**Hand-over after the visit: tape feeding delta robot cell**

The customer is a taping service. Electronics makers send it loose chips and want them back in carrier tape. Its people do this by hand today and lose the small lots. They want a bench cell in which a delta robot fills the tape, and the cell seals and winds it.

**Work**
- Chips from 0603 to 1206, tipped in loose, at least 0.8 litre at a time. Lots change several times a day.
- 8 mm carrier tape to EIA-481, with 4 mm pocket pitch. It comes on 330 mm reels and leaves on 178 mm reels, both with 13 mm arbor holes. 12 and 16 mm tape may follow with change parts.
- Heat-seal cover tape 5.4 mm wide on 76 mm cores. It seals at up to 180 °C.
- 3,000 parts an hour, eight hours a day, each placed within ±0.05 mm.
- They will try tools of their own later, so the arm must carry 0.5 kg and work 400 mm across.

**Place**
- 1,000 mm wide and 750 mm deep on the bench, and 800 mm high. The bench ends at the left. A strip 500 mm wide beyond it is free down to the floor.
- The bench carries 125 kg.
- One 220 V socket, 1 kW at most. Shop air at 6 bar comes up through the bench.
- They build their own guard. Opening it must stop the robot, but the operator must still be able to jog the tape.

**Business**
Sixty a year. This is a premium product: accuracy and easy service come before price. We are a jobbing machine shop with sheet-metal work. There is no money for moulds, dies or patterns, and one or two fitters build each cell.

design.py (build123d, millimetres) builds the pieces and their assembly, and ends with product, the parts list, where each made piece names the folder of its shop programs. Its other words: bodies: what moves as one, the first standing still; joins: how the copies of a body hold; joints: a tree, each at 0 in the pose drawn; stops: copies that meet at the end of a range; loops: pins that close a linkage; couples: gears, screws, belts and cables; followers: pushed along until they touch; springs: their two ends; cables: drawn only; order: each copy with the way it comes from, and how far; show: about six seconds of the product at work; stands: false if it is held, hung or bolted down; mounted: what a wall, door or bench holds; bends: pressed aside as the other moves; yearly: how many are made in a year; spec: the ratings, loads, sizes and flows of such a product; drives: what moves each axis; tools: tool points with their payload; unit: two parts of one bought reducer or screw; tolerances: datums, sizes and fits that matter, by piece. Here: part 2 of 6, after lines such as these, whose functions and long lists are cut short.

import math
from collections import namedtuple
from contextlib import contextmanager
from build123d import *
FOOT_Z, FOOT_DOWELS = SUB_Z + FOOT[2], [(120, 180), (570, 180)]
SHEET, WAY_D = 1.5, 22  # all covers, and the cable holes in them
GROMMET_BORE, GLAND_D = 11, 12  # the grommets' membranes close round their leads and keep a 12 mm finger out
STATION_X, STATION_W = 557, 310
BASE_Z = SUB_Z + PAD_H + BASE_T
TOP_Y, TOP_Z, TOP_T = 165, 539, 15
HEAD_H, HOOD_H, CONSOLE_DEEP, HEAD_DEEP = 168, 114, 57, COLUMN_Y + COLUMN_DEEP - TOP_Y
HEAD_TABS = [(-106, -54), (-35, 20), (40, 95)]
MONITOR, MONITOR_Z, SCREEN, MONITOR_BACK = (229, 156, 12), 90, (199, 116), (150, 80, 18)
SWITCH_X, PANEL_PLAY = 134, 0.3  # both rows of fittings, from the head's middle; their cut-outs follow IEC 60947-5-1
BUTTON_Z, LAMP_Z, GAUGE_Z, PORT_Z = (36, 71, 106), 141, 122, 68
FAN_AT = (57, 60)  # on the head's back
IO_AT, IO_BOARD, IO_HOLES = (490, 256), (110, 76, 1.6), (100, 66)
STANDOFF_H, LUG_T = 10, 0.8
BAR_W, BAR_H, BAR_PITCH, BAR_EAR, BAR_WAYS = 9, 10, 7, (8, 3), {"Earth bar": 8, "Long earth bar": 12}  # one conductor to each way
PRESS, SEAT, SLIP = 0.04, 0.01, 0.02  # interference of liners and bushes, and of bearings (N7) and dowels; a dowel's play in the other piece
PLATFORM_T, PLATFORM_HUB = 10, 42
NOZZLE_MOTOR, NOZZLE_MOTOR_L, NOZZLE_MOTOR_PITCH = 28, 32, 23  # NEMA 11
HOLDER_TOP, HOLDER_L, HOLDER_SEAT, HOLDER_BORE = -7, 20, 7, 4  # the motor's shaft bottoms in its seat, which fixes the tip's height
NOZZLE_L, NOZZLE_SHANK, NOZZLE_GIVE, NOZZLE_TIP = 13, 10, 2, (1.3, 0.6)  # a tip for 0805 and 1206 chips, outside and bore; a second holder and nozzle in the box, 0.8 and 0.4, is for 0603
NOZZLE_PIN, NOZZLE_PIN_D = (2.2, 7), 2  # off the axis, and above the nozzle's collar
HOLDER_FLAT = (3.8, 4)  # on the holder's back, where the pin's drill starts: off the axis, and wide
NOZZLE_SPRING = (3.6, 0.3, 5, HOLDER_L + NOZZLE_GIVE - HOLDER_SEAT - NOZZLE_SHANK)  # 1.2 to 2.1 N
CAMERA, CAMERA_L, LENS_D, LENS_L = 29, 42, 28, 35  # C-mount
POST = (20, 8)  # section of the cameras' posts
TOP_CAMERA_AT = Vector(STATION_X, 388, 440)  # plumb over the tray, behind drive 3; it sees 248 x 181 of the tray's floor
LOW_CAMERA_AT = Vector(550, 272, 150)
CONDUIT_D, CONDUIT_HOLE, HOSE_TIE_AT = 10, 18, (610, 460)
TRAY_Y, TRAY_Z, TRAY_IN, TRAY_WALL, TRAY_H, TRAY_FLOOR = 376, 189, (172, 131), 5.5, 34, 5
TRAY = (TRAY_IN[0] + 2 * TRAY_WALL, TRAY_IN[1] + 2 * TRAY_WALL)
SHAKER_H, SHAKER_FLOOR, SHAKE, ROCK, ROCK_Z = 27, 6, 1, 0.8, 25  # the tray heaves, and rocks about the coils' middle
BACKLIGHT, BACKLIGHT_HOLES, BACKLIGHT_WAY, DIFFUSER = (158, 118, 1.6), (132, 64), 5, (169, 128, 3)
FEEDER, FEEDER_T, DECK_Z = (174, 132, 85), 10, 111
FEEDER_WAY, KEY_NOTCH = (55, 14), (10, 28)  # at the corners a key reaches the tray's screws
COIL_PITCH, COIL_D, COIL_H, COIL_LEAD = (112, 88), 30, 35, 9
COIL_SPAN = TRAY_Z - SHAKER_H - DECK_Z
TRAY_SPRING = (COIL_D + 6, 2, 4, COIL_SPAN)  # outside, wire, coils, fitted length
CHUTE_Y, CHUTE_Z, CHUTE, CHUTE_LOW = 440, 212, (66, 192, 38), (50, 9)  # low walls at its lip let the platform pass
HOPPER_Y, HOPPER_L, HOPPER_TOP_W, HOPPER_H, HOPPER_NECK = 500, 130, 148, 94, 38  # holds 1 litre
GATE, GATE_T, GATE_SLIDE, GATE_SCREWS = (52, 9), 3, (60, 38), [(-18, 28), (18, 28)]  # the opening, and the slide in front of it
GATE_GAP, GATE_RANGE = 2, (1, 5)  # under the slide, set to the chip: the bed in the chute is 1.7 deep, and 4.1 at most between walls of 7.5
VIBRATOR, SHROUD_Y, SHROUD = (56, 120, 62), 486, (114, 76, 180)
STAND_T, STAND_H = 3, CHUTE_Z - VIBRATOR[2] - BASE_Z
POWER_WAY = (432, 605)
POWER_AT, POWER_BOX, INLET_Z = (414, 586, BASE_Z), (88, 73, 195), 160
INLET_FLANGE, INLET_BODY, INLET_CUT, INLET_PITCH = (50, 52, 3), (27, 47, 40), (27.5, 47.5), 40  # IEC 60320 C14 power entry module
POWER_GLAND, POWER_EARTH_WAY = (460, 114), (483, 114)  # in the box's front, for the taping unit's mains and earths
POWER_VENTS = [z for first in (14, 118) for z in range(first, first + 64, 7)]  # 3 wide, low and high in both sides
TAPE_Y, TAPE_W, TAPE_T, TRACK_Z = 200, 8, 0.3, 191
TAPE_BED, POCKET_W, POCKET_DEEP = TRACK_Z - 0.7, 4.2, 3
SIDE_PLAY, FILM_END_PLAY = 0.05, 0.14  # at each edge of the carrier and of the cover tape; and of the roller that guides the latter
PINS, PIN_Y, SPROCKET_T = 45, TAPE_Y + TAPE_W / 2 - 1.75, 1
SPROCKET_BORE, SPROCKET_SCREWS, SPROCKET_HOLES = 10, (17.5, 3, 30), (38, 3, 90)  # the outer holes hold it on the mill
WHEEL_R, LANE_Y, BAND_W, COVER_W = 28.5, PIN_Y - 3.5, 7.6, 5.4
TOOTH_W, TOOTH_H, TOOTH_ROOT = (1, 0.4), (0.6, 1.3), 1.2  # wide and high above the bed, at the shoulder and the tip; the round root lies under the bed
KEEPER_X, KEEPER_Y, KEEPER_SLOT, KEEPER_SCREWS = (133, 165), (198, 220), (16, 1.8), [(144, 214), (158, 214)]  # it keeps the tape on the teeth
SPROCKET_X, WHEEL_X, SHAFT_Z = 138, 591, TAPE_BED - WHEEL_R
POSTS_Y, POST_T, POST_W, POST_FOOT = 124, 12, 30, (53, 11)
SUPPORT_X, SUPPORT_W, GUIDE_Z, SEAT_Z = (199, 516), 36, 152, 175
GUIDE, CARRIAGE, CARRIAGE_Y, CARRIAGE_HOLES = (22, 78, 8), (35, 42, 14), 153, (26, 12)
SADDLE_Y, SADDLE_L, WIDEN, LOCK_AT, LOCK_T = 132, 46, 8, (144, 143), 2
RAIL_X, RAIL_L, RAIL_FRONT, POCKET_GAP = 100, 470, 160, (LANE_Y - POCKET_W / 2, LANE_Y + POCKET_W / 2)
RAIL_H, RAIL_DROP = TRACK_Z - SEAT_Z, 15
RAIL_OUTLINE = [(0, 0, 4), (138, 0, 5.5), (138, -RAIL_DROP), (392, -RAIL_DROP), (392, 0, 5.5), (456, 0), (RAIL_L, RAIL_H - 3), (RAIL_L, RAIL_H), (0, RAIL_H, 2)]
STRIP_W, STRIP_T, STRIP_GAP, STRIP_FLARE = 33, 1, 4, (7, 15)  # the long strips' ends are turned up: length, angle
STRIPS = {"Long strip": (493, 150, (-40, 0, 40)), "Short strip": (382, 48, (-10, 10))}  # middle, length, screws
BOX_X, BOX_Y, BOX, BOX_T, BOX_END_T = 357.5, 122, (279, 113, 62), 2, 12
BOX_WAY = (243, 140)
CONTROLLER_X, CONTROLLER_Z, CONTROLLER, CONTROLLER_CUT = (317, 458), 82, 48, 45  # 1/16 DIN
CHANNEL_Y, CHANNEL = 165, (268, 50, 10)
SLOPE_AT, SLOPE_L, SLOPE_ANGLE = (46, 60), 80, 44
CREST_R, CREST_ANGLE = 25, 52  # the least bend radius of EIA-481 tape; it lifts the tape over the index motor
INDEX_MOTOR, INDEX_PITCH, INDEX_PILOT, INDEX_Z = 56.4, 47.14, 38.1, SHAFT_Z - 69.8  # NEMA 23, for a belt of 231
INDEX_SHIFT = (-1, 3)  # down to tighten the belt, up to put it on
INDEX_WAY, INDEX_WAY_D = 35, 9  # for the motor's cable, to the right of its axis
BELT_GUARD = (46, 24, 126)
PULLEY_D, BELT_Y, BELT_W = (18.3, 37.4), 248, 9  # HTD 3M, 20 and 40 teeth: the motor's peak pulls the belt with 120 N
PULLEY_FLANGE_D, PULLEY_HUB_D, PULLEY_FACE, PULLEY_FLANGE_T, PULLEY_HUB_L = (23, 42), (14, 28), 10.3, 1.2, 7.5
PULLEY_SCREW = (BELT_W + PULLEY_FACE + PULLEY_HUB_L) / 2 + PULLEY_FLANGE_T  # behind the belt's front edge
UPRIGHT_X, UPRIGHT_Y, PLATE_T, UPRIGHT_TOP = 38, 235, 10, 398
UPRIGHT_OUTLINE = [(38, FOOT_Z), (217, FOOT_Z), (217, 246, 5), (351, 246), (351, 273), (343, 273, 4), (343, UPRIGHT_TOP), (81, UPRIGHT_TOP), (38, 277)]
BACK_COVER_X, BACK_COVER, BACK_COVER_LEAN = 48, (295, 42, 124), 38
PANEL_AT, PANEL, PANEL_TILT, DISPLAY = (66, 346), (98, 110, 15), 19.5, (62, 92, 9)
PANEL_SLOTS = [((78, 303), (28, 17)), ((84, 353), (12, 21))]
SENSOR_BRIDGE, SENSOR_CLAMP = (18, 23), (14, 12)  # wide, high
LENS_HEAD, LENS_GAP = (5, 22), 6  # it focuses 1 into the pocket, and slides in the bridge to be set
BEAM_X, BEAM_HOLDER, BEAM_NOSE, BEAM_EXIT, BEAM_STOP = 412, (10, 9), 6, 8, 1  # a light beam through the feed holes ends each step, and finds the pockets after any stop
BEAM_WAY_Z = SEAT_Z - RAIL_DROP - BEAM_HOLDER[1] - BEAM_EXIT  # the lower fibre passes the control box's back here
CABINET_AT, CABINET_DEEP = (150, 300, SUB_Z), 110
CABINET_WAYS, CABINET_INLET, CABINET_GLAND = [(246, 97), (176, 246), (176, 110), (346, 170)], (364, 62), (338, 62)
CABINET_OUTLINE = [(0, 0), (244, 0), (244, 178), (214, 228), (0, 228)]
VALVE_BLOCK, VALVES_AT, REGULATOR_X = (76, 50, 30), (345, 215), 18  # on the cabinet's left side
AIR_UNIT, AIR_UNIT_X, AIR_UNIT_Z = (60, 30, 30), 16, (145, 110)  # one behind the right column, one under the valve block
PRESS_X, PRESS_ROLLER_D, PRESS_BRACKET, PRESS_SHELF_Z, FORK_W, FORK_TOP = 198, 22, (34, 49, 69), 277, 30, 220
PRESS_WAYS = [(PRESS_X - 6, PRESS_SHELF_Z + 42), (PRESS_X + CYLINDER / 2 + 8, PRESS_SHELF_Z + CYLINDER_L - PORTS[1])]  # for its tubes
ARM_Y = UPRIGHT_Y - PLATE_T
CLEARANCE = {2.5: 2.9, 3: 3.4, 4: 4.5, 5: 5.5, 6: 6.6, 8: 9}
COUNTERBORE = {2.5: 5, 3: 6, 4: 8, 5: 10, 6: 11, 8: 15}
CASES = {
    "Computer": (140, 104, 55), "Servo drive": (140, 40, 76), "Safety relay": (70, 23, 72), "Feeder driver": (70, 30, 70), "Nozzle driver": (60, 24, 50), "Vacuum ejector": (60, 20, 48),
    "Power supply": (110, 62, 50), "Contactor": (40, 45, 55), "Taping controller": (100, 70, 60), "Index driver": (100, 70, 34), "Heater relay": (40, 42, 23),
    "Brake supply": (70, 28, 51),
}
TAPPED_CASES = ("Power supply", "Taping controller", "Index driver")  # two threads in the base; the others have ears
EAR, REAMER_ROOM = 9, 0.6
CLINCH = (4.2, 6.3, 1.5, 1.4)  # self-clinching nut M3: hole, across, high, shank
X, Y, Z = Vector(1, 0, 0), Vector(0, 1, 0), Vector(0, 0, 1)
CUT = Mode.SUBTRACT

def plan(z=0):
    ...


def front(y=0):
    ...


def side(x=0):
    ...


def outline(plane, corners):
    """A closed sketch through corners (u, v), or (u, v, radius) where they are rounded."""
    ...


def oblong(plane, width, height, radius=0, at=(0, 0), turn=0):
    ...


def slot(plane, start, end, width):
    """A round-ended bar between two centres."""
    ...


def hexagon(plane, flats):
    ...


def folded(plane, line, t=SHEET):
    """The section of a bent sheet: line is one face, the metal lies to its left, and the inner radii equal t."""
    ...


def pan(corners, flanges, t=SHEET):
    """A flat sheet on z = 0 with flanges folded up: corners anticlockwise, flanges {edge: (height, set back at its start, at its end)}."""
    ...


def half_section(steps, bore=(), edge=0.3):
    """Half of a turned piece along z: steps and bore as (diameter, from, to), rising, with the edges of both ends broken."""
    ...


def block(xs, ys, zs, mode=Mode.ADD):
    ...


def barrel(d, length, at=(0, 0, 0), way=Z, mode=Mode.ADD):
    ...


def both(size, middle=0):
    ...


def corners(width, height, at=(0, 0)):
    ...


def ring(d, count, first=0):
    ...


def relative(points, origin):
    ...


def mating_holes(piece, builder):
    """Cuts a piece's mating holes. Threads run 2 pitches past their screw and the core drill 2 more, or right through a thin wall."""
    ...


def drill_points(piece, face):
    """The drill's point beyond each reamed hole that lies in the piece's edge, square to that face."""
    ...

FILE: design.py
def make_nozzle_motor():
    with BuildPart() as motor:
        for width, bottom, top in ((NOZZLE_MOTOR, 0, 8), (NOZZLE_MOTOR - 1, 8, 23), (NOZZLE_MOTOR, 23, NOZZLE_MOTOR_L)):
            extrude(oblong(plan(bottom), width, width, 2), amount=top - bottom)
        barrel(22, 2, way=-Z)
        barrel(13, 17, (0, 0, NOZZLE_MOTOR_L))  # rotary fitting
        barrel(9, 18, (0, 0, NOZZLE_MOTOR_L + 11), -X)
        block((NOZZLE_MOTOR / 2, NOZZLE_MOTOR / 2 + 7), both(14), (18, 28))  # plug
        barrel(5.04, NOZZLE_MOTOR_L + 14, (0, 0, -2), mode=CUT)
        barrel(16, 16, (0, 0, 8), mode=CUT)
        barrel(4, 18, (0, 0, NOZZLE_MOTOR_L + 11), -X, CUT)
        mating_holes("Nozzle motor", motor)
    return motor.part


def make_nozzle_shaft():
    with BuildPart() as shaft:
        end = HOLDER_TOP - HOLDER_SEAT - PLATFORM_T / 2
        revolve(half_section([(5, end, 8.1), (15.4, 8.1, 23.9), (5, 23.9, NOZZLE_MOTOR_L + 8)], 2.5, 0.2), Axis.Z)
        block((2, 3), both(5), both(4, end + HOLDER_SEAT / 2), CUT)
    return shaft.part


def make_nozzle_holder():
    with BuildPart() as holder:
        revolve(half_section([(10, -HOLDER_L, 0)], [(HOLDER_BORE, -HOLDER_L, -HOLDER_SEAT), (5 + SLIP, -HOLDER_SEAT, 0)]), Axis.Z)
        block(both(10), (HOLDER_FLAT[0], 5), both(HOLDER_FLAT[1], NOZZLE_PIN[1] - NOZZLE_GIVE - HOLDER_L), CUT)
        mating_holes("Nozzle holder", holder)
    return holder.part


def make_nozzle():
    """The collar's top is z = 0. The shank slides in the holder; a pin across its flat keeps it in and turns it."""
    with BuildPart() as nozzle:
        steps = [(NOZZLE_TIP[0], -NOZZLE_L, -10.5), (3, -10.5, -5), (6, -5, -2), (14, -2, 0)]
        revolve(half_section(steps, [(NOZZLE_TIP[1], -NOZZLE_L, -9), (1.6, -9, 0)], 0), Axis.Z)
        revolve(half_section([(HOLDER_BORE - 0.04, -1, NOZZLE_SHANK)], 1.6, 0.2), Axis.Z)
        (x, z), r = NOZZLE_PIN, NOZZLE_PIN_D / 2
        block((x - r - 0.05, x), both(HOLDER_BORE), (z - r - NOZZLE_GIVE, z + r), CUT)
    return nozzle.part


def make_nozzle_spring():
    return coil_spring(*NOZZLE_SPRING)


def make_home_sensor():
    with BuildPart() as sensor:
        block(both(7), both(13), (-3, 0))
        block(both(7), (0.5, 6.5), (-7, -3))
        mating_holes("Home sensor", sensor)
    return sensor.part


def make_hose_bracket():
    with BuildPart() as bracket:
        extrude(folded(front(-6), [(-5, 0), (9, 0), (9, NOZZLE_MOTOR_L + 18)]), amount=12, dir=Y)
        barrel(6, 4, (6, 0, NOZZLE_MOTOR_L + 11), X, CUT)
        mating_holes("Hose bracket", bracket)
    return bracket.part


def make_camera_post():
    with BuildPart() as post:
        block(both(POST[0]), (0, POST[1]), (0, TOP_Z - TOP_CAMERA_AT.Z))
        mating_holes("Camera post", post)
    return post.part


def make_camera_stand():
    with BuildPart() as stand:
        block(both(POST[0]), (0, POST[1]), (0, LOW_CAMERA_AT.Z - BASE_Z))
        mating_holes("Camera stand", stand)
    return stand.part


def camera(piece):
    """A camera with its lens; the C-mount's face is z = 0, and it looks along +z."""
    with BuildPart() as body:
        extrude(oblong(plan(), CAMERA, CAMERA, 2), amount=-CAMERA_L)
        revolve(half_section([(25.4, 0, 4), (LENS_D, 4, 14), (LENS_D - 2, 14, 18), (LENS_D, 18, LENS_L)], [(0, 0, LENS_L - 3), (21, LENS_L - 3, LENS_L)]), Axis.Z)
        barrel(11, 6, (0, -5, -CAMERA_L), -Z)  # plug
        mating_holes(piece, body)
    return body.part


def make_top_camera():
    return camera("Top camera")


def make_bottom_camera():
    return camera("Bottom camera")


def make_ring_light():
    with BuildPart() as light:
        revolve(half_section([(33, -6, 13), (41, 13, 16)], [(LENS_D, -6, 0), (19, 0, 16)], 0.6), Axis.Z)
        mating_holes("Ring light", light)
    return light.part


# ================================================================ Feeder and hopper

def feeder_wall(width):
    half, low, high = width / 2, FEEDER[2] - KEY_NOTCH[1], FEEDER[2]
    flank = [(half, 0), (half, low), (half - KEY_NOTCH[0], low, 4.5), (half - KEY_NOTCH[0], high)]
    return [*flank, *[(-u, *v) for u, *v in flank[::-1]]]


def make_feeder_side():
    with BuildPart() as wall:
        extrude(outline(side(-FEEDER_T / 2), feeder_wall(FEEDER[1])), amount=FEEDER_T, dir=X)
        mating_holes("Feeder side", wall)
    return wall.part


def make_feeder_deck():
    with BuildPart() as deck:
        block(both(FEEDER[0] - 2 * FEEDER_T), both(FEEDER[1]), (-FEEDER_T, 0))
        barrel(24, FEEDER_T, way=-Z, mode=CUT)
        for x, y in corners(*COIL_PITCH):
            barrel(4, FEEDER_T, (x + COIL_LEAD, y, 0), -Z, CUT)
        mating_holes("Feeder deck", deck)
    return deck.part


def make_feeder_cover():
    with BuildPart() as cover:
        extrude(outline(front(), feeder_wall(FEEDER[0])), amount=SHEET, dir=Y)
        barrel(WAY_D, SHEET, (FEEDER_WAY[0], 0, FEEDER_WAY[1]), Y, CUT)
        mating_holes("Feeder cover", cover)
    return cover.part


def make_coil_stator():
    with BuildPart() as stator:
        barrel(COIL_D, COIL_H)
        revolve(half_section([(25, 12, COIL_H)], 19, 0), Axis.Z, mode=CUT)  # air gap
        barrel(6, COIL_H, (0, 0, 14), mode=CUT)  # the coil floats clear, on a spider
        barrel(9, 3 + 2 * SHAKE, (0, 0, 14), mode=CUT)  # the shaft's collar limits the stroke
        mating_holes("Coil stator", stator)
    return stator.part


def make_voice_coil():
    with BuildPart() as coil:
        revolve(half_section([(8, 14 + SHAKE, 17 + SHAKE), (5, 17 + SHAKE, COIL_H + 4), (COIL_D, COIL_H + 4, COIL_SPAN)], edge=0), Axis.Z)
        revolve(half_section([(24, 16, COIL_H + 4)], 20, 0), Axis.Z)
        mating_holes("Voice coil", coil)
    return coil.part


def coil_spring(outer, wire, coils, length):
    with BuildPart() as spring:
        revolve(half_section([(outer, 0, length)], outer - 2 * wire, 0), Axis.Z)
    return spring.part


def make_tray_spring():
    return coil_spring(*TRAY_SPRING)


def make_shaker_frame():
    with BuildPart() as frame:
        extrude(oblong(plan(), *TRAY, 3), amount=SHAKER_H)
        extrude(oblong(plan(SHAKER_H), DIFFUSER[0] + 0.4, DIFFUSER[1] + 0.4, 12.2), amount=-DIFFUSER[2], mode=CUT)
        extrude(oblong(plan(SHAKER_FLOOR), DIFFUSER[0] - 6, DIFFUSER[1] - 6, 6.5), amount=SHAKER_H, mode=CUT)
        barrel(BACKLIGHT_WAY + 1, SHAKER_FLOOR, mode=CUT)
        mating_holes("Shaker frame", frame)
    return frame.part


def circuit_board(size, holes, way=0):
    with BuildPart() as board:
        extrude(oblong(plan(), *size[:2]), amount=size[2])
        with Locations(plan(size[2])), GridLocations(*holes, 2, 2):
            Hole(1.6)
        if way:
            barrel(way, size[2], mode=CUT)
    return board.part


def make_backlight_board():
    return circuit_board(BACKLIGHT, BACKLIGHT_HOLES, BACKLIGHT_WAY)


def make_diffuser():
    with BuildPart() as pane:
        extrude(oblong(plan(), *DIFFUSER[:2], 12), amount=DIFFUSER[2])
    return pane.part


def make_tray():
    with BuildPart() as tray:
        extrude(oblong(plan(), *TRAY, 2), amount=TRAY_H)
        extrude(oblong(plan(TRAY_FLOOR), *TRAY_IN, 10), amount=TRAY_H, mode=CUT)
        block(both(CHUTE[0] + 3), (TRAY_IN[1] / 2 - 1, TRAY[1] / 2), (CHUTE_Z - TRAY_Z - 2, TRAY_H), CUT)
        mating_holes("Tray", tray)
    return tray.part


def make_insert():
    with BuildPart() as insert:
        revolve(half_section([(4, -6, 0)], 3, 0), Axis.Z)
    return insert.part


def make_hopper_stand():
    with BuildPart() as stand:
        half = VIBRATOR[0] / 2 + 4
        line = [(-half - 22, 0), (-half + STAND_T, 0), (-half + STAND_T, STAND_H - STAND_T), (half - STAND_T, STAND_H - STAND_T), (half - STAND_T, 0), (half + 22, 0)]
        extrude(folded(front(-VIBRATOR[1] / 2), line, STAND_T), amount=VIBRATOR[1], dir=Y)
        mating_holes("Hopper stand", stand)
    return stand.part


def make_hopper_shroud():
    """The front lies on z = 0, with a notch for the chute."""
    with BuildPart() as shroud:
        (left, right), deep, height = both(SHROUD[0]), *SHROUD[1:]
        pan([(left, 0), (right, 0), (right, height), (left, height)], {0: (18, 2, 2), 1: (deep, 2, 0), 3: (deep, 0, 2)})
        block(both(CHUTE[0] + 4), (CHUTE_Z - BASE_Z - 3, height), (0, SHEET), CUT)
        mating_holes("Hopper shroud", shroud)
    return shroud.part


def make_hopper_vibrator():
    with BuildPart() as vibrator:
        width, length, height = VIBRATOR
        block(both(width), both(length), (0, 20))
        block(both(width), both(length), (height - 14, height))
        block(both(36), both(50), (20, height - 17))  # coil
        for y in both(length - 20):  # leaf springs
            extrude(outline(side(-20), [(y - 4, 20), (y - 2, 20), (y + 4, height - 14), (y + 2, height - 14)]), amount=40, dir=X)
        mating_holes("Hopper vibrator", vibrator)
    return vibrator.part


def make_hopper_chute():
    with BuildPart() as chute:
        left, right = both(CHUTE[0])
        extrude(folded(front(), [(left, CHUTE[2]), (left, 0), (right, 0), (right, CHUTE[2])]), amount=CHUTE[1], dir=Y)
        length, height = CHUTE_LOW
        extrude(outline(side(left), [(0, height), (length, height, 3), (length + 6, CHUTE[2]), (0, CHUTE[2])]), amount=CHUTE[0], dir=X, mode=CUT)
        mating_holes("Hopper chute", chute)
    return chute.part


def hopper_line():
    neck, rim = CHUTE[0] / 2 - 2 * SHEET, HOPPER_TOP_W / 2
    return [(-rim, HOPPER_H), (-neck, HOPPER_NECK), (-neck, 0), (neck, 0), (neck, HOPPER_NECK), (rim, HOPPER_H)]


def make_hopper_trough():
    with BuildPart() as trough:
        extrude(folded(front(), hopper_line()), amount=HOPPER_L, dir=Y)
        mating_holes("Hopper trough", trough)
    return trough.part


def make_hopper_gate():
    with BuildPart() as gate:
        extrude(outline(front(), hopper_line()), amount=GATE_T, dir=-Y)
        block(both(GATE[0]), (-GATE_T, 0), (0, GATE[1]), CUT)
        mating_holes("Hopper gate", gate)
    return gate.part


def make_gate_slide():
    """Its lower edge is z = 0; the ends of its slots are the least and the widest gap."""
    with BuildPart() as slide:
        extrude(oblong(front(), *GATE_SLIDE, 1, (0, GATE_SLIDE[1] / 2)), amount=SHEET, dir=-Y)
        spare = (CLEARANCE[3] - 3) / 2
        for x, z in GATE_SCREWS:
            extrude(slot(front(), (x, z - GATE_RANGE[1] + spare), (x, z - GATE_RANGE[0] - spare), CLEARANCE[3]), amount=SHEET, dir=-Y, mode=CUT)
    return slide.part


def make_hopper_back():
    with BuildPart() as back:
        line = hopper_line()
        pan([*line[2:], (line[-1][0], HOPPER_H + 5), (line[0][0], HOPPER_H + 5), *line[:2]], {4: (14, 0, 0)})
    return back.part


def make_power_box():
    with BuildPart() as box:
        width, deep, height = POWER_BOX
        pan([(0, 0), (width, 0), (width, height), (0, height)], {k: (deep, 0.5, 0.5) for k in range(4)})
        for y in (150, 126):
            extrude(oblong(plan(), 18, 10, 1, (32, y)), amount=SHEET, mode=CUT)
        barrel(WAY_D, SHEET, (POWER_AT[0] + width - POWER_WAY[0], height, POWER_WAY[1] - POWER_AT[1]), -Y, CUT)  # up the column
        barrel(WAY_D, SHEET, (POWER_AT[0] + width - POWER_EARTH_WAY[0], POWER_EARTH_WAY[1] - BASE_Z, 0), mode=CUT)
        for z in POWER_VENTS:
            extrude(slot(side(), (z, 12), (z, deep - 22), 3), amount=width, dir=X, mode=CUT)
        mating_holes("Power box", box)
    return box.part


def make_power_panel():
    with BuildPart() as panel:
        width, height = POWER_BOX[0] - 2 * SHEET, POWER_BOX[2] - 2 * SHEET
        pan([(0, 0), (width, 0), (width, height), (0, height)], {1: (16, 6, 6), 3: (16, 6, 6)})
        extrude(oblong(plan(), *INLET_CUT, 1, (width / 2, INLET_Z)), amount=SHEET, mode=CUT)
        mating_holes("Power panel", panel)
    return panel.part


def make_mains_breaker():
    with BuildPart() as breaker:
        block(both(62), (-20, 20), (0, 8))
        block(both(34), (-12, 12), (8, 13))
        block(both(24), (-2, 4), (13, 19))  # toggle
        block(both(62), (25, 38), (0, 10))
        block(both(50), (20, 25), (0, 3))
        mating_holes("Mains breaker", breaker)
    return breaker.part


def make_earth_lug():
    with BuildPart() as lug:
        extrude(slot(plan(), (0, 0), (0, 6), 8), amount=LUG_T)
        barrel(4, 9, (0, 7, 2), Y)
        barrel(4.3, LUG_T, mode=CUT)
    return lug.part


def terminal_bar(piece):
    with BuildPart() as bar:
        ways = BAR_WAYS[piece]
        block(both(ways * BAR_PITCH + 2 * BAR_EAR[0]), both(BAR_W), (0, BAR_EAR[1]))
        block(both(ways * BAR_PITCH), both(BAR_W), (0, BAR_H))
        with Locations(plan(BAR_H)), GridLocations(BAR_PITCH, 0, ways, 1):
            Hole(2.2, 6)
        with Locations(front(BAR_W / 2 + 1)), Locations((0, BAR_H - 3.5)), GridLocations(BAR_PITCH, 0, ways, 1):
            Cylinder(2.2, 2)  # clamping screws
        mating_holes(piece, bar)
    return bar.part


def make_earth_bar():
    return terminal_bar("Earth bar")


def make_long_earth_bar():
    return terminal_bar("Long earth bar")


def make_lock_washer():
    with BuildPart() as washer:
        revolve(half_section([(8, 0, LUG_T)], 4.3, 0), Axis.Z)
    return washer.part


def rubber_grommet(sheet, hole=WAY_D, bore=GROMMET_BORE):
    with BuildPart() as rubber:
        revolve(half_section([(hole + 1.6, -sheet - 1.5, -sheet), (hole, -sheet, 0), (hole + 4, 0, 1.5)], bore, 0.5), Axis.Z)
    return rubber.part


def make_hose_grommet():
    return rubber_grommet(SHEET, 6, 4)


def make_fibre_grommet():
    return rubber_grommet(BOX_T, 6, 4)


def rubber_bush(hole, bore):
    with BuildPart() as bush:
        revolve(half_section([(hole + PRESS, -12, 0), (hole + 3, 0, 1.5)], bore, 0.5), Axis.Z)
    return bush.part


def make_cable_bush():
    return rubber_bush(WAY_D, WAY_D - 3)


def make_conduit_gland():
    return rubber_bush(CONDUIT_HOLE, CONDUIT_D)


def make_mains_gland():
    with BuildPart() as gland:
        revolve(half_section([(GLAND_D, -8, 0), (16, 0, 5), (GLAND_D, 5, 8), (15, 8, 19)], 5, 0.8), Axis.Z)
    return gland.part


def make_loom_tie():
    """A tie round the loom, on a base that sticks to the column at -x"""
    with BuildPart() as tie:
        block((-WAY_D / 2, 2 - WAY_D / 2), both(19), both(19))
        barrel(WAY_D - 0.4, 4, (0, 0, -2))
        barrel(WAY_D - 2.4, 19, (0, 0, -9.5), mode=CUT)
    return tie.part


def make_clinch_nut():
    with BuildPart() as nut:
        hole, across, high, shank = CLINCH
        revolve(half_section([(hole + PRESS, -shank, 0), (across, 0, high)], 3, 0.1), Axis.Z)
    return nut.part


def make_weld_stud():
    with BuildPart() as stud:
        revolve(half_section([(9, 0, 1), (4, 1, 10)], edge=0.2), Axis.Z)
    return stud.part


def make_mains_inlet():
    """Its flange lies on z = 0; the filter and the tabs are behind the panel."""
    with BuildPart() as inlet:
        face = INLET_FLANGE[2]
        extrude(oblong(plan(), *INLET_FLANGE[:2], 4), amount=face)
        extrude(oblong(plan(), *INLET_BODY[:2], 2), amount=-INLET_BODY[2])
        extrude(outline(plan(face), [(-12.2, -22), (12.2, -22), (12.2, -10.5), (7.5, -5.7), (-7.5, -5.7), (-12.2, -10.5)]), amount=-17, mode=CUT)  # for the cord's C13 connector
        for x, y in ((-7, -15.5), (0, -11.5), (7, -15.5)):
            block(both(2, x), both(4, y), (face - 17, face - 2))
            block(both(0.8, x), both(6.3, y), (-INLET_BODY[2] - 8, -INLET_BODY[2]))
        extrude(oblong(plan(face), 24, 8, 1, (0, 0.5)), amount=0.8)  # fuse drawer
        extrude(oblong(plan(face), 20, 13, 1, (0, 14)), amount=3)  # rocker
        mating_holes("Mains inlet", inlet)
    return inlet.part


# ================================================================ Head

def head_side(piece, way):
    """x runs back from the head's front and y up; the flanges point along way x z."""
    with BuildPart() as wall:
        deep, console = HEAD_DEEP - SHEET, CONSOLE_DEEP - SHEET
        shape = [(SHEET, 0), (deep, 0), (deep, HOOD_H - SHEET), (console, HOOD_H - SHEET), (console, HEAD_H - SHEET), (SHEET, HEAD_H - SHEET)]
        pan(shape, {0: (26, 24, 4), 1: (15, 16, 16), 2: (15, 4, 6), 4: (15, 4, 4)})
        if way < 0:
            mirror(about=Plane.XY, mode=Mode.REPLACE)
        mating_holes(piece, wall)
    return wall.part


def make_left_cheek():
    return head_side("Left cheek", 1)


def make_right_cheek():
    return head_side("Right cheek", -1)


def make_head_front():
    with BuildPart() as panel:
        extrude(folded(side(-STATION_W / 2), [(CONSOLE_DEEP, HEAD_H), (0, HEAD_H), (0, 2 * SHEET)]), amount=STATION_W, dir=X)
        for left, right in HEAD_TABS:
            extrude(folded(side(left), [(0, 8), (0, 0), (20, 0)]), amount=right - left, dir=X)
        extrude(oblong(front(), MONITOR_BACK[0] + 1, MONITOR_BACK[1] + 1, 2, (0, MONITOR_Z)), amount=SHEET, dir=Y, mode=CUT)
        extrude(oblong(front(), 26 + PANEL_PLAY, 26 + PANEL_PLAY, 0, (-SWITCH_X, GAUGE_Z)), amount=SHEET, dir=Y, mode=CUT)
        for d, x, z in [(24, -SWITCH_X, PORT_Z), (22, SWITCH_X, LAMP_Z), *[(16, SWITCH_X, z) for z in BUTTON_Z]]:
            barrel(d + PANEL_PLAY, SHEET, (x, 0, z), Y, CUT)
        mating_holes("Head front", panel)
    return panel.part


def make_head_hood():
    with BuildPart() as hood:
        line = [(HEAD_DEEP, 0), (HEAD_DEEP, HOOD_H), (CONSOLE_DEEP, HOOD_H), (CONSOLE_DEEP, HEAD_H - SHEET)]
        extrude(folded(side(-STATION_W / 2), line), amount=STATION_W, dir=X)
        for x, z, length in [*[(FAN_AT[0] + 8 * k, FAN_AT[1], 36) for k in range(-2, 3)], *[(-100 + 10 * k, 34, 30) for k in range(10)]]:  # vents
            extrude(slot(front(HEAD_DEEP), (x, z - length / 2), (x, z + length / 2), 4), amount=SHEET, dir=-Y, mode=CUT)
        mating_holes("Head hood", hood)
    return hood.part


def make_monitor():
    """The panel's face is z = 0, and the screen looks along +z."""
    with BuildPart() as monitor:
        extrude(oblong(plan(), *MONITOR[:2], 2), amount=MONITOR[2])
        chamfer(monitor.edges().group_by(Axis.Z)[-1], 1)
        extrude(oblong(plan(), *MONITOR_BACK[:2], 3), amount=-MONITOR_BACK[2])
        extrude(oblong(plan(MONITOR[2]), SCREEN[0] + 2, SCREEN[1] + 2, 0, (0, 7)), amount=-2, mode=CUT)
        for k in range(5):  # keys
            extrude(oblong(plan(MONITOR[2]), 9, 3, 1, (22 + 19 * k, -MONITOR[1] / 2 + 5)), amount=0.6)
        mating_holes("Monitor", monitor)
    return monitor.part


def make_screen():
    with BuildPart() as screen:
        extrude(oblong(plan(MONITOR[2] - 2), *SCREEN, 0, (0, 7)), amount=1)
    return screen.part


def make_vacuum_gauge():
    with BuildPart() as gauge:
        extrude(oblong(plan(), 31, 31, 2), amount=5)
        extrude(oblong(plan(5), 24, 20, 1, (0, 2)), amount=-1, mode=CUT)
        with Locations((0, -11.5, 5)), GridLocations(8, 0, 3, 1):
            Box(6.5, 3, 1.2)  # keys
        extrude(oblong(plan(), 26, 26), amount=-26)
    return gauge.part


def make_gauge_display():
    with BuildPart() as display:
        extrude(oblong(plan(4), 24, 20, 1, (0, 2)), amount=0.6)
    return display.part


def make_usb_port():
    with BuildPart() as port:
        extrude(oblong(plan(), 29, 39, 4), amount=3)
        extrude(oblong(plan(3), 24, 32, 6), amount=7)  # cap
        chamfer(port.edges().group_by(Axis.Z)[-1], 1.5)
        block(both(14), (15, 23), (0, 6))  # its hinge
        barrel(24, 22, way=-Z)
    return port.part


def make_signal_lamp():
    with BuildPart() as lamp:
        barrel(31, 13)
        fillet(lamp.edges().group_by(Axis.Z)[-1], 7)
        barrel(22, 32, way=-Z)
    return lamp.part

def make_push_button():
    with BuildPart() as button:
        revolve(half_section([(16, -30, 0), (18.5, 0, 2)], edge=0.6), Axis.Z)
        revolve(half_section([(13, 1, 2)], 11, 0), Axis.Z, mode=CUT)  # lit ring
    return button.part


def make_stop_button():
    with BuildPart() as button:
        revolve(half_section([(22, -20, 0), (30, 0, 8), (20, 8, 18), (40, 18, 30)], edge=2), Axis.Z)
    return button.part


def panel_clamp(side_length):
    with BuildPart() as clamp:
        extrude(oblong(plan(), side_length + 3.4, side_length + 3.4), amount=4)
        extrude(oblong(plan(), side_length, side_length), amount=4, mode=CUT)
    return clamp.part


def make_head_handle():
    with BuildPart() as handle:
        extrude(outline(side(-4), [(-20, 0), (20, 0), (20, 20, 3), (-20, 20, 3)]), amount=8, dir=X)
        extrude(outline(side(-4), [(-13, 0), (13, 0), (13, 14, 2), (-13, 14, 2)]), amount=8, dir=X, mode=CUT)
        mating_holes("Head handle", handle)
    return handle.part


def make_fan():
    with BuildPart() as fan:
        extrude(oblong(plan(), 60, 60, 4), amount=15)
        barrel(56, 15, mode=CUT)
        barrel(24, 14)
        with Locations(plan(1)), PolarLocations(19.5, 4, 45):
            Box(19, 3, 2)
        with Locations(plan(8)), PolarLocations(19, 7), Locations(Rot(35, 0, 0)):
            Box(16, 12, 1)
        mating_holes("Fan", fan)
    return fan.part


def make_io_board():
    return circuit_board(IO_BOARD, IO_HOLES)


def make_standoff():
    with BuildPart() as standoff:
        with BuildSketch():
            RegularPolygon(2.75, 6, major_radius=False)
        extrude(amount=STANDOFF_H)
        barrel(3, 6, way=-Z)
        barrel(3, 7, (0, 0, STANDOFF_H), -Z, CUT)
    return standoff.part


def cased(piece):
    """A bought electric unit with its two ears, vents and a row of terminals."""
    length, width, height = CASES[piece]
    with BuildPart() as case:
        extrude(oblong(plan(), length, width, 1.5), amount=height - 6)
        if piece not in TAPPED_CASES:
            block(both(length + 2 * EAR), both(min(width, 20)), (0, 2))
        block(both(length - 14), (-width / 2 + 2, -width / 2 + 11), (height - 6, height))
        with Locations((0, 5, height - 6)), GridLocations(7, 0, int(length / 7) - 2, 1):
            Box(3, width - 16, 3, mode=CUT)
        mating_holes(piece, case)
    return case.part


# ================================================================ Track

def make_track_support():
    with BuildPart() as support:
        deep, guide, seat = UPRIGHT_Y - POSTS_Y, GUIDE_Z - FOOT_Z, SEAT_Z - FOOT_Z
        step = GUIDE[1] + 6
        extrude(outline(side(-SUPPORT_W / 2), [(0, 0), (deep, 0), (deep, seat), (step, seat), (step, guide, 5.5), (0, guide)]), amount=SUPPORT_W, dir=X)
        extrude(oblong(side(-SUPPORT_W / 2), 30, 17, 6, (TAPE_Y - POSTS_Y, 73)), amount=SUPPORT_W, dir=X, mode=CUT)  # the empty tape passes here
        mating_holes("Track support", support)
        drill_points("Track support", X)
    return support.part


def make_width_guide():
    with BuildPart() as rail:
        block(both(GUIDE[0]), (0, GUIDE[1]), (0, GUIDE[2]))
        for x in both(GUIDE[0]):
            block(both(2, x), (0, GUIDE[1]), (4.5, 6.5), CUT)  # ball tracks
        mating_holes("Width guide", rail)
    return rail.part


def carriage_section(width, height, rail_width, rail_height):
    """Half of a carriage, across its rail, and the other half mirrored."""
    r = rail_width / 2 + 0.04
    half = [(r, 3), (width / 2, 3), (width / 2, height)]
    inner = [(r, rail_height + 0.04), (r, 6.46), (r - 1, 6.46), (r - 1, 4.54), (r, 4.54)]
    return [*inner, *half, *[(-u, v) for u, v in (*inner, *half)[::-1]]]


def make_width_carriage():
    with BuildPart() as carriage:
        length = CARRIAGE[1] - 6
        extrude(outline(front(-length / 2), carriage_section(CARRIAGE[0], CARRIAGE[2], GUIDE[0], GUIDE[2])), amount=length, dir=Y)
        mating_holes("Width carriage", carriage)
    return carriage.part


def make_carriage_seal():
    with BuildPart() as seal:
        extrude(outline(front(-1.5), carriage_section(CARRIAGE[0] - 1, CARRIAGE[2] - 0.5, GUIDE[0], GUIDE[2])), amount=3, dir=Y)
        mating_holes("Carriage seal", seal)
    return seal.part


def make_saddle():
    with BuildPart() as saddle:
        block(both(SUPPORT_W), (0, SADDLE_L), (0, SEAT_Z - GUIDE_Z - CARRIAGE[2]))
        mating_holes("Saddle", saddle)
    return saddle.part


def make_lock_plate():
    """Its slot's ends are the narrowest and the widest tape."""
    with BuildPart() as plate:
        extrude(oblong(side(), 26, 38, 3, (2, 12.5)), amount=LOCK_T, dir=X)
        extrude(slot(side(), (0.25, 0), (WIDEN - 0.25, 0), CLEARANCE[4]), amount=LOCK_T, dir=X, mode=CUT)
        mating_holes("Lock plate", plate)
    return plate.part


def make_front_rail():
    with BuildPart() as rail:
        width = POCKET_GAP[0] - RAIL_FRONT
        extrude(outline(front(), RAIL_OUTLINE), amount=width, dir=Y)
        block((0, RAIL_L), (TAPE_Y - TAPE_W / 2 - SIDE_PLAY - RAIL_FRONT, width), (TAPE_BED - SEAT_Z, RAIL_H), CUT)
        mating_holes("Front rail", rail)
    return rail.part


def make_rear_rail():
    with BuildPart() as rail:
        extrude(outline(front(), RAIL_OUTLINE), amount=UPRIGHT_Y - POCKET_GAP[1] - 0.5, dir=Y)
        rebate = (0, TAPE_Y + TAPE_W / 2 + SIDE_PLAY - POCKET_GAP[1])
        block((0, RAIL_L), rebate, (TAPE_BED - SEAT_Z, RAIL_H), CUT)
        holes = PIN_Y - POCKET_GAP[1]
        block(both(60, SPROCKET_X - RAIL_X), (0, holes + SPROCKET_T / 2 + 0.3), (0, RAIL_H), CUT)  # for the sprocket; behind it the ledge runs on, under the pinch roller
        extrude(slot(front(), (BEAM_X - RAIL_X, -RAIL_DROP), (BEAM_X - RAIL_X, RAIL_H - 7), 6), amount=2 * holes, dir=Y, mode=CUT)  # for the light beam
        barrel(BEAM_STOP, 6, (BEAM_X - RAIL_X, holes, RAIL_H), -Z, CUT)
        mating_holes("Rear rail", rail)
        drill_points("Rear rail", Y)
    return rail.part


def make_long_strip():
    with BuildPart() as strip:
        half, flare = STRIPS["Long strip"][1] / 2, (X * STRIP_FLARE[0]).rotate(Axis.Z, STRIP_FLARE[1])
        line = [(-half, flare.Y), (flare.X - half, 0), (half - flare.X, 0), (half, flare.Y)]
        extrude(folded(front(-STRIP_GAP / 2), line, STRIP_T), amount=STRIP_W, dir=-Y)
        mating_holes("Long strip", strip)
    return strip.part


def make_short_strip():
    with BuildPart() as strip:
        extrude(oblong(plan(), STRIPS["Short strip"][1], STRIP_W, 2, (0, -(STRIP_GAP + STRIP_W) / 2)), amount=STRIP_T)
        mating_holes("Short strip", strip)
    return strip.part


def make_shaft_post():
    with BuildPart() as post:
        foot, half, top = POST_FOOT[0] / 2, POST_W / 2, SHAFT_Z - FOOT_Z + 15
        flank = [(foot, 0), (foot, POST_FOOT[1]), (half, POST_FOOT[1], 1.6), (half, top - 9, 6), (half - 9, top, 6)]
        extrude(outline(front(), [*flank, *[(-u, *v) for u, *v in flank[::-1]]]), amount=POST_T, dir=Y)
        barrel(13.5, POST_T, (0, 0, SHAFT_Z - FOOT_Z), Y, CUT)
        mating_holes("Shaft post", post)
    return post.part


def make_sprocket_shaft():
    """z runs back from the posts' front."""
    with BuildPart() as shaft:
        rear = UPRIGHT_Y - POSTS_Y
        revolve(half_section([(8, 1, POST_T), (SPROCKET_BORE, POST_T, rear), (8, rear, rear + 32)], edge=0.5), Axis.Z)
        block(both(10), (4.5, 6), both(8, PIN_Y - POSTS_Y + 11), CUT)  # flats for the set screws
        block(both(10), (3.5, 6), both(6, BELT_Y - POSTS_Y + PULLEY_SCREW), CUT)
    return shaft.part


def make_wheel_shaft():
    with BuildPart() as shaft:
        rear = UPRIGHT_Y - POSTS_Y
        revolve(half_section([(8, 1, POST_T), (10, POST_T, rear - POST_T), (8, rear - POST_T, rear - 1)], edge=0.5), Axis.Z)
        block(both(10), (4.5, 6), both(8, TAPE_Y - POSTS_Y - 37), CUT)
    return shaft.part


def make_sprocket():
    """Teeth and bore are cut in one holding; the reamed bore centres it on its shaft, and the hub only drives it."""
    with BuildPart() as sprocket:
        with BuildSketch() as wheel:
            root = WHEEL_R - TOOTH_ROOT
            flank = [(-2 * TOOTH_ROOT, TOOTH_W[0] / 2), *[(high, wide / 2) for high, wide in zip(TOOTH_H, TOOTH_W)]]
            Circle(root)
            with PolarLocations(WHEEL_R, PINS):
                Polygon(*[(u, -v) for u, v in flank], *flank[::-1], align=None)  # 1.41 across its corners
            fillet(wheel.vertices().filter_by(lambda v: math.hypot(v.X, v.Y) < root + 0.1), TOOTH_ROOT)
            Circle(SPROCKET_BORE / 2, mode=CUT)
            with Locations(*ring(*SPROCKET_HOLES)):
                Circle(CLEARANCE[5] / 2, mode=CUT)
        extrude(amount=SPROCKET_T)
        mating_holes("Sprocket", sprocket)
    return sprocket.part


def make_tape_keeper():
    """The sprocket's top is the origin; its teeth run in the slot."""
    with BuildPart() as keeper:
        (left, near), (right, far) = relative(list(zip(KEEPER_X, KEEPER_Y)), (SPROCKET_X, PIN_Y))
        extrude(outline(plan(), [(left, near, 1), (right - 8, near, 2), (right, near + 8, 2), (right, far, 2), (left, far, 2)]), amount=STRIP_T)
        extrude(slot(plan(), (left, 0), (left + KEEPER_SLOT[0], 0), KEEPER_SLOT[1]), amount=STRIP_T, mode=CUT)
        mating_holes("Tape keeper", keeper)
    return keeper.part


def make_sprocket_hub():
    with BuildPart() as hub:
        revolve(half_section([(25, 0, 16)], SPROCKET_BORE, 0.5), Axis.Z)
        mating_holes("Sprocket hub", hub)
    return hub.part


def make_end_wheel():
    """z = 0 is the tape's middle; the hub points to -z."""
    with BuildPart() as wheel:
        lane = TAPE_W / 2 + 0.5
        revolve(half_section([(24, -44, -30), (61, -30, -lane - WIDEN), (2 * WHEEL_R, -lane - WIDEN, lane), (61, lane, lane + 4)], 10, 0.5), Axis.Z)
        revolve(half_section([(2 * WHEEL_R, *both(POCKET_W, LANE_Y - TAPE_Y))], 2 * (WHEEL_R - POCKET_DEEP), 0), Axis.Z, mode=CUT)  # for the pockets
        with Locations(plan(lane + 4)), PolarLocations(21.5, 14):
            Hole(3.25)
        mating_holes("End wheel", wheel)
    return wheel.part


def make_index_motor():
    """The flange's face is z = 0, and the shaft points to +z."""
    with BuildPart() as motor:
        extrude(oblong(plan(), INDEX_MOTOR, INDEX_MOTOR, 4), amount=-8)
        with BuildSketch(plan(-8)) as body:
            Rectangle(INDEX_MOTOR, INDEX_MOTOR)
            chamfer(body.vertices(), 11)
        extrude(amount=-46)
        barrel(40, 14, (0, 0, -54), -Z)  # encoder
        block((INDEX_MOTOR / 2, INDEX_MOTOR / 2 + 9), both(18), (-52, -38))  # plug
        barrel(INDEX_PILOT, 1.6)
        barrel(6.4, 50, (0, 0, 1.6), -Z, CUT)
        barrel(30, 30, (0, 0, -10), -Z, CUT)
        mating_holes("Index motor", motor)
    return motor.part


def make_index_rotor():
    with BuildPart() as rotor:
        revolve(half_section([(6.35, -48, -39.9), (29.4, -39.9, -10.1), (6.35, -10.1, 31)]), Axis.Z)
        block(both(7), (2.7, 4), (16, 31), CUT)
    return rotor.part


def pulley(piece, d, flange_d, hub_d, bore):
    """The belt lies from z = 0 to its width."""
    with BuildPart() as wheel:
        (near, far), (start, hub) = (both(width, BELT_W / 2) for width in (PULLEY_FACE, PULLEY_FACE + 2 * PULLEY_FLANGE_T))
        revolve(half_section([(flange_d, start, near), (d, near, far), (flange_d, far, hub), (hub_d, hub, hub + PULLEY_HUB_L)], bore, 0.2), Axis.Z)
        mating_holes(piece, wheel)
    return wheel.part


def make_motor_pulley():
    return pulley("Motor pulley", PULLEY_D[0], PULLEY_FLANGE_D[0], PULLEY_HUB_D[0], 6.35)


def make_shaft_pulley():
    return pulley("Shaft pulley", PULLEY_D[1], PULLEY_FLANGE_D[1], PULLEY_HUB_D[1], 8)


def make_index_belt():
    with BuildPart() as belt:
        for grow, mode in ((1.2, Mode.ADD), (0.02, CUT)):
            small, large, span = PULLEY_D[0] / 2 + grow, PULLEY_D[1] / 2 + grow, SHAFT_Z - INDEX_Z
            sine = (large - small) / span
            cosine = math.sqrt(1 - sine * sine)
            with BuildSketch(front()):
                Circle(small)
                with Locations((0, span)):
                    Circle(large)
                Polygon((small * cosine, -small * sine), (large * cosine, span - large * sine), (-large * cosine, span - large * sine), (-small * cosine, -small * sine), align=None)
            extrude(amount=-BELT_W, mode=mode)
    return belt.part


def make_belt_guard():
    with BuildPart() as guard:
        half, deep, height = BELT_GUARD[0] / 2, *BELT_GUARD[1:]
        extrude(folded(plan(), [(-half - 13, 0), (-half, 0), (-half, deep), (half, deep), (half, 0), (half + 13, 0)]), amount=height, dir=Z)
        extrude(folded(side(2 - half), [(deep + SHEET, height - 1), (deep + SHEET, height + 4), (3, height + 4)]), amount=2 * half - 4, dir=X)  # lid
        extrude(slot(front(), *[(x, INDEX_Z - FOOT_Z - 2) for x in (INDEX_WAY, INDEX_WAY + 13)], INDEX_WAY_D + 1), amount=SHEET, dir=Y, mode=CUT)  # round the motor's cable
        mating_holes("Belt guard", guard)
    return guard.part


def make_box_end():
    with BuildPart() as end:
        block(both(BOX_END_T), (BOX_T, BOX[1] - BOX_T), (0, BOX[2] - BOX_T))
        mating_holes("Box end", end)
    return end.part


def make_box_front():
    with BuildPart() as panel:
        block(both(BOX[0]), (0, BOX_T), (0, BOX[2]))
        for x in CONTROLLER_X:
            extrude(oblong(front(), CONTROLLER_CUT + PANEL_PLAY, CONTROLLER_CUT + PANEL_PLAY, 0, (x - BOX_X, CONTROLLER_Z - FOOT_Z)), amount=BOX_T, dir=Y, mode=CUT)
        mating_holes("Box front", panel)
    return panel.part


def make_box_top():
    with BuildPart() as top:
        block(both(BOX[0]), (BOX_T, BOX[1] - BOX_T), (0, BOX_T))
        barrel(WAY_D, BOX_T, (BOX_WAY[0] - BOX_X, BOX_WAY[1] - BOX_Y, 0), mode=CUT)  # the sealer's hoses and leads
        barrel(6, BOX_T, (BOX[0] / 2 - BOX_END_T / 2, 9, 0), mode=CUT)
        mating_holes("Box top", top)
    return top.part


def make_box_back():
    with BuildPart() as back:
        block(both(BOX[0]), (-BOX_T, 0), (0, SEAT_Z - FOOT_Z - 17))
        barrel(WAY_D, BOX_T, (CABINET_WAYS[0][0] - BOX_X, 0, CABINET_WAYS[0][1] - FOOT_Z), -Y, CUT)
        barrel(6, BOX_T, (BEAM_X - BOX_X, 0, BEAM_WAY_Z - FOOT_Z), -Y, CUT)
        mating_holes("Box back", back)
    return back.part


def make_temperature_controller():
    with BuildPart() as case:
        extrude(oblong(plan(), CONTROLLER, CONTROLLER, 5), amount=4)
        chamfer(case.edges().group_by(Axis.Z)[-1], 1)
        extrude(oblong(plan(4), 40, 28, 2, (0, 5)), amount=-0.6, mode=CUT)
        with Locations((0, -16, 4)), GridLocations(8, 0, 5, 1):
            Box(5, 4, 1.2)  # keys
        for point in level([(-16.5, 15), (-16.5, 6.5), (-16.5, -2), (18.2, 10), (18.2, -3)], 3.4):
            barrel(2.2, 0.4, point)  # lamps
        extrude(oblong(plan(), CONTROLLER_CUT, CONTROLLER_CUT), amount=-6)
        extrude(oblong(plan(-6), CONTROLLER_CUT - 0.6, CONTROLLER_CUT - 0.6), amount=-66)
    return case.part


def make_controller_display():
    with BuildPart() as display:
        extrude(outline(plan(3.4), [(-10.5, 16.5), (-10.5, 3.5), (3, 3.5), (3, -5), (16.5, -5), (16.5, 16.5)]), amount=0.3)  # actual and set value
    return display.part


def make_return_channel():
    with BuildPart() as channel:
        length, width, height = CHANNEL
        extrude(folded(side(-length / 2), [(0, height), (0, 0), (width, 0), (width, height)]), amount=length, dir=X)
        mating_holes("Return channel", channel)
    return channel.part


def make_tape_slope():
    with BuildPart() as slope:
        width = ARM_Y - CHANNEL_Y
        extrude(folded(side(), [(0, 9), (0, 0), (width - 2 * SHEET, 0)]), amount=SLOPE_L, dir=X)
        extrude(folded(side(19), [(width - 8, 0), (width - SHEET, 0), (width - SHEET, -16)]), amount=28, dir=X)
        with BuildSketch(front(3 * SHEET)) as crest:
            with BuildLine():
                faces = [CenterArc((SLOPE_L, SHEET - CREST_R), radius, 90, -CREST_ANGLE) for radius in (CREST_R, CREST_R - SHEET)]
                Line(faces[0] @ 0, faces[1] @ 0)
                Polyline(faces[0] @ 1, faces[0] @ 1 + (faces[0] % 1) * 2, faces[1] @ 1 + (faces[1] % 1) * 2, faces[1] @ 1)
            make_face()
        extrude(crest.sketch, amount=width - 5 * SHEET, dir=Y)
        mating_holes("Tape slope", slope)
    return slope.part


def make_sensor_bridge():
    with BuildPart() as bridge:
        width, high = SENSOR_BRIDGE
        extrude(outline(side(-width / 2), [(14, 0), (34, 0), (34, high), (-25, high, 2), (-25, 5), (-15, 5), (-15, 12, 3.5), (14, 12, 3.5)]), amount=width, dir=X)
        barrel(3, 4, (0, -25, 15), Y, CUT)
        mating_holes("Sensor bridge", bridge)
    return bridge.part


def make_sensor_clamp():
    with BuildPart() as clamp:
        width, high = SENSOR_CLAMP
        extrude(outline(side(-width / 2), [(10, 0), (32, 0), (32, high), (-6, high), (-6, 5), (10, 5, 2)]), amount=width, dir=X)
        mating_holes("Sensor clamp", clamp)
    return clamp.part


def make_fibre_head():
    with BuildPart() as head:
        revolve(half_section([(4, -9, 0), (5, 0, 10)]), Axis.Z)
        extrude(hexagon(plan(), 7), amount=3)
    return head.part


def make_lens_head():
    with BuildPart() as head:  # its lens is z = 0
        d, length = LENS_HEAD
        revolve(half_section([(d - SLIP, 0, length), (3, length, length + 5)]), Axis.Z)
    return head.part


def make_beam_holder():
    """One stands on the rear rail and one hangs under it; the beam is their z axis."""
    with BuildPart() as holder:
        width, high = BEAM_HOLDER
        extrude(outline(side(-width / 2), [(8, 0), (29, 0), (29, high), (-4.5, high), (-4.5, high - BEAM_NOSE), (8, high - BEAM_NOSE, 2)]), amount=width, dir=X)
        mating_holes("Beam holder", holder)
    return holder.part


def make_beam_head():
    with BuildPart() as head:  # its fibre leaves along +y
        revolve(half_section([(4, -BEAM_NOSE, BEAM_EXIT)]), Axis.Z)
        extrude(hexagon(plan(), 7), amount=2.4)  # lock nut
        extrude(hexagon(plan(BEAM_EXIT), 7), amount=3, both=True)
        barrel(2.5, 8, (0, 0, BEAM_EXIT), Y)
    return head.part


def amplifier(piece):
    with BuildPart() as case:
        extrude(outline(side(-5.5), [(0, 0), (0, 54), (-22, 54, 4), (-30, 44, 4), (-30, 4, 2), (-26, 0)]), amount=11, dir=X)
        mating_holes(piece, case)
    return case.part


def make_pocket_amplifier():
    return amplifier("Pocket amplifier")


def make_height_amplifier():
    return amplifier("Height amplifier")


def make_hole_amplifier():
    return amplifier("Hole amplifier")


def make_cabinet():
    """The front lies on z = 0; seen from inside, so x runs to the left."""
    with BuildPart() as shell:
        pan([(-x, y) for x, y in CABINET_OUTLINE[::-1]], {k: (CABINET_DEEP, 0.5, 0.5) for k in range(5)})
        for x, z in CABINET_WAYS:
            barrel(WAY_D, SHEET, (CABINET_AT[0] - x, z - CABINET_AT[2], 0), mode=CUT)
        mating_holes("Cabinet", shell)
    return shell.part


def make_cabinet_back():
    with BuildPart() as back:
        (_, _), (width, _), (_, knee), (top, height), _ = CABINET_OUTLINE
        shape = [(SHEET, 2), (width - SHEET, 2), (width - SHEET, knee - 2), (top - 2, height - SHEET), (SHEET, height - SHEET)]
        pan(shape, {1: (16, 6, 6), 3: (16, 6, 6), 4: (16, 6, 6)})
        barrel(WAY_D, SHEET, (CABINET_INLET[0] - CABINET_AT[0], CABINET_INLET[1] - CABINET_AT[2], 0), mode=CUT)
        for k in range(10):  # vents
            extrude(slot(plan(), (40 + 12 * k, 208), (40 + 12 * k, 218), 4), amount=SHEET, mode=CUT)
        mating_holes("Cabinet back", back)
    return back.part


def make_valve_block():
    """Its base is z = 0 and y points up; the cylinders' tubes leave at +x."""
    with BuildPart() as valves:
        length, height, deep = VALVE_BLOCK
        extrude(oblong(plan(), length, height, 2), amount=deep)
        for x in both(2 * REGULATOR_X):
            barrel(18, 22, (x, height / 2, deep / 2), Y)  # regulator's knob
            barrel(22, 9, (x, 11, deep))  # its gauge
            extrude(oblong(plan(deep), 30, 15, 1, (x, -14)), amount=10)  # valve
        barrel(9, 18, (-REGULATOR_X, -height / 2, deep / 2), -Y)  # silencer
        mating_holes("Valve block", valves)
    return valves.part


def make_air_unit():
    """Its base is z = 0 and y points up; air enters the shut-off valve's face, and leaves the regulator at +x."""
    with BuildPart() as unit:
        length, height, deep = AIR_UNIT
        extrude(oblong(plan(), length, height, 2), amount=deep)
        barrel(20, 10, (-AIR_UNIT_X, height / 2, deep / 2), Y)
        block(both(24, -AIR_UNIT_X), (height / 2 + 10, height / 2 + 18), both(5, deep / 2))  # shut-off handle
        barrel(9, 14, (-AIR_UNIT_X, -height / 2, deep / 2), -Y)  # its silencer
        barrel(20, 24, (AIR_UNIT_X, height / 2, deep / 2), Y)  # regulator's knob
        barrel(20, 8, (AIR_UNIT_X, 0, deep))  # gauge
        barrel(24, 32, (AIR_UNIT_X, -height / 2, deep / 2), -Y)  # filter bowl
        mating_holes("Air unit", unit)
    return unit.part


# ================================================================ Upright plate, levers and rollers

def make_upright_plate():
    with BuildPart() as plate:
        origin = (UPRIGHT_X, FOOT_Z)
        extrude(outline(front(), relative(UPRIGHT_OUTLINE, origin)), amount=PLATE_T, dir=Y)
        for point, size in PANEL_SLOTS:
            extrude(oblong(front(), *size, 2, relative([point], origin)[0], -PANEL_TILT), amount=PLATE_T, dir=Y, mode=CUT)
        for d, point in ((13.5, (SPROCKET_X, SHAFT_Z)), (INDEX_WAY_D, (SPROCKET_X + INDEX_WAY, INDEX_Z)), *[(8, way) for way in PRESS_WAYS], (4, (304, 340))):
            barrel(d, PLATE_T, (point[0] - UPRIGHT_X, 0, point[1] - FOOT_Z), Y, CUT)
        motor = relative([(SPROCKET_X, INDEX_Z)], origin)[0]
        seats = [(point, *size) for point in corners(INDEX_PITCH, INDEX_PITCH, motor) for size in ((CLEARANCE[4], PLATE_T), (COUNTERBORE[4], 4.5))]
        for (x, z), width, depth in [(motor, INDEX_PILOT + 0.1, PLATE_T), *seats]:  # the motor slides in these
            extrude(slot(front(PLATE_T), *[(x, z + shift) for shift in INDEX_SHIFT], width), amount=depth, dir=-Y, mode=CUT)
        mating_holes("Upright plate", plate)
    return plate.part


def make_back_cover():
    with BuildPart() as cover:
        length, deep, height = BACK_COVER
        line = [(0, 0), (deep, 0), (deep, -height), (PLATE_T, -height), (PLATE_T, -height - 18)]
        extrude(folded(side(), line), amount=length, dir=X)
        lean = [(0, SHEET - height), (BACK_COVER_LEAN, -SHEET), (BACK_COVER_LEAN, SHEET), (0, SHEET)]
        extrude(outline(front(), lean), amount=deep + SHEET, dir=Y, mode=CUT)
        extrude(oblong(plan(-height), 60, 16, 4, (PRESS_X - BACK_COVER_X - 10, 27)), amount=-SHEET, mode=CUT)  # cable way
        mating_holes("Back cover", cover)
    return cover.part


def make_panel_box():
    """x runs up the tilted panel, y back to the upright plate, and z out of its face."""
    with BuildPart() as box:
        extrude(oblong(plan(-PANEL[2] / 2), *PANEL[:2], 2), amount=PANEL[2])
        extrude(oblong(plan(PANEL[2] / 2), DISPLAY[0] - 16, DISPLAY[1] - 16, 5, (16, 0)), amount=-PANEL[2] + 3, mode=CUT)
        extrude(oblong(plan(-PANEL[2] / 2), PANEL[0] - 22, PANEL[1] - 30, 5, (0, -7)), amount=1, mode=CUT)
        barrel(12, PANEL[2], (2, 24, -PANEL[2] / 2), mode=CUT)
        mating_holes("Panel box", box)
    return box.part


def make_operator_panel():
    with BuildPart() as panel:
        extrude(oblong(plan(), *DISPLAY[:2], 3), amount=DISPLAY[2])
        chamfer(panel.edges().group_by(Axis.Z)[-1], 1.5)
        extrude(oblong(plan(DISPLAY[2]), DISPLAY[0] - 14, DISPLAY[1] - 14), amount=-0.6, mode=CUT)
        extrude(oblong(plan(), DISPLAY[0] - 17, DISPLAY[1] - 17, 5), amount=-9)
        mating_holes("Operator panel", panel)
    return panel.part


def make_panel_plug():
    with BuildPart() as plug:
        extrude(oblong(plan(), 11, 30, 2), amount=22)
        chamfer(plug.edges().group_by(Axis.Z)[-1], 2)
        mating_holes("Panel plug", plug)
    return plug.part
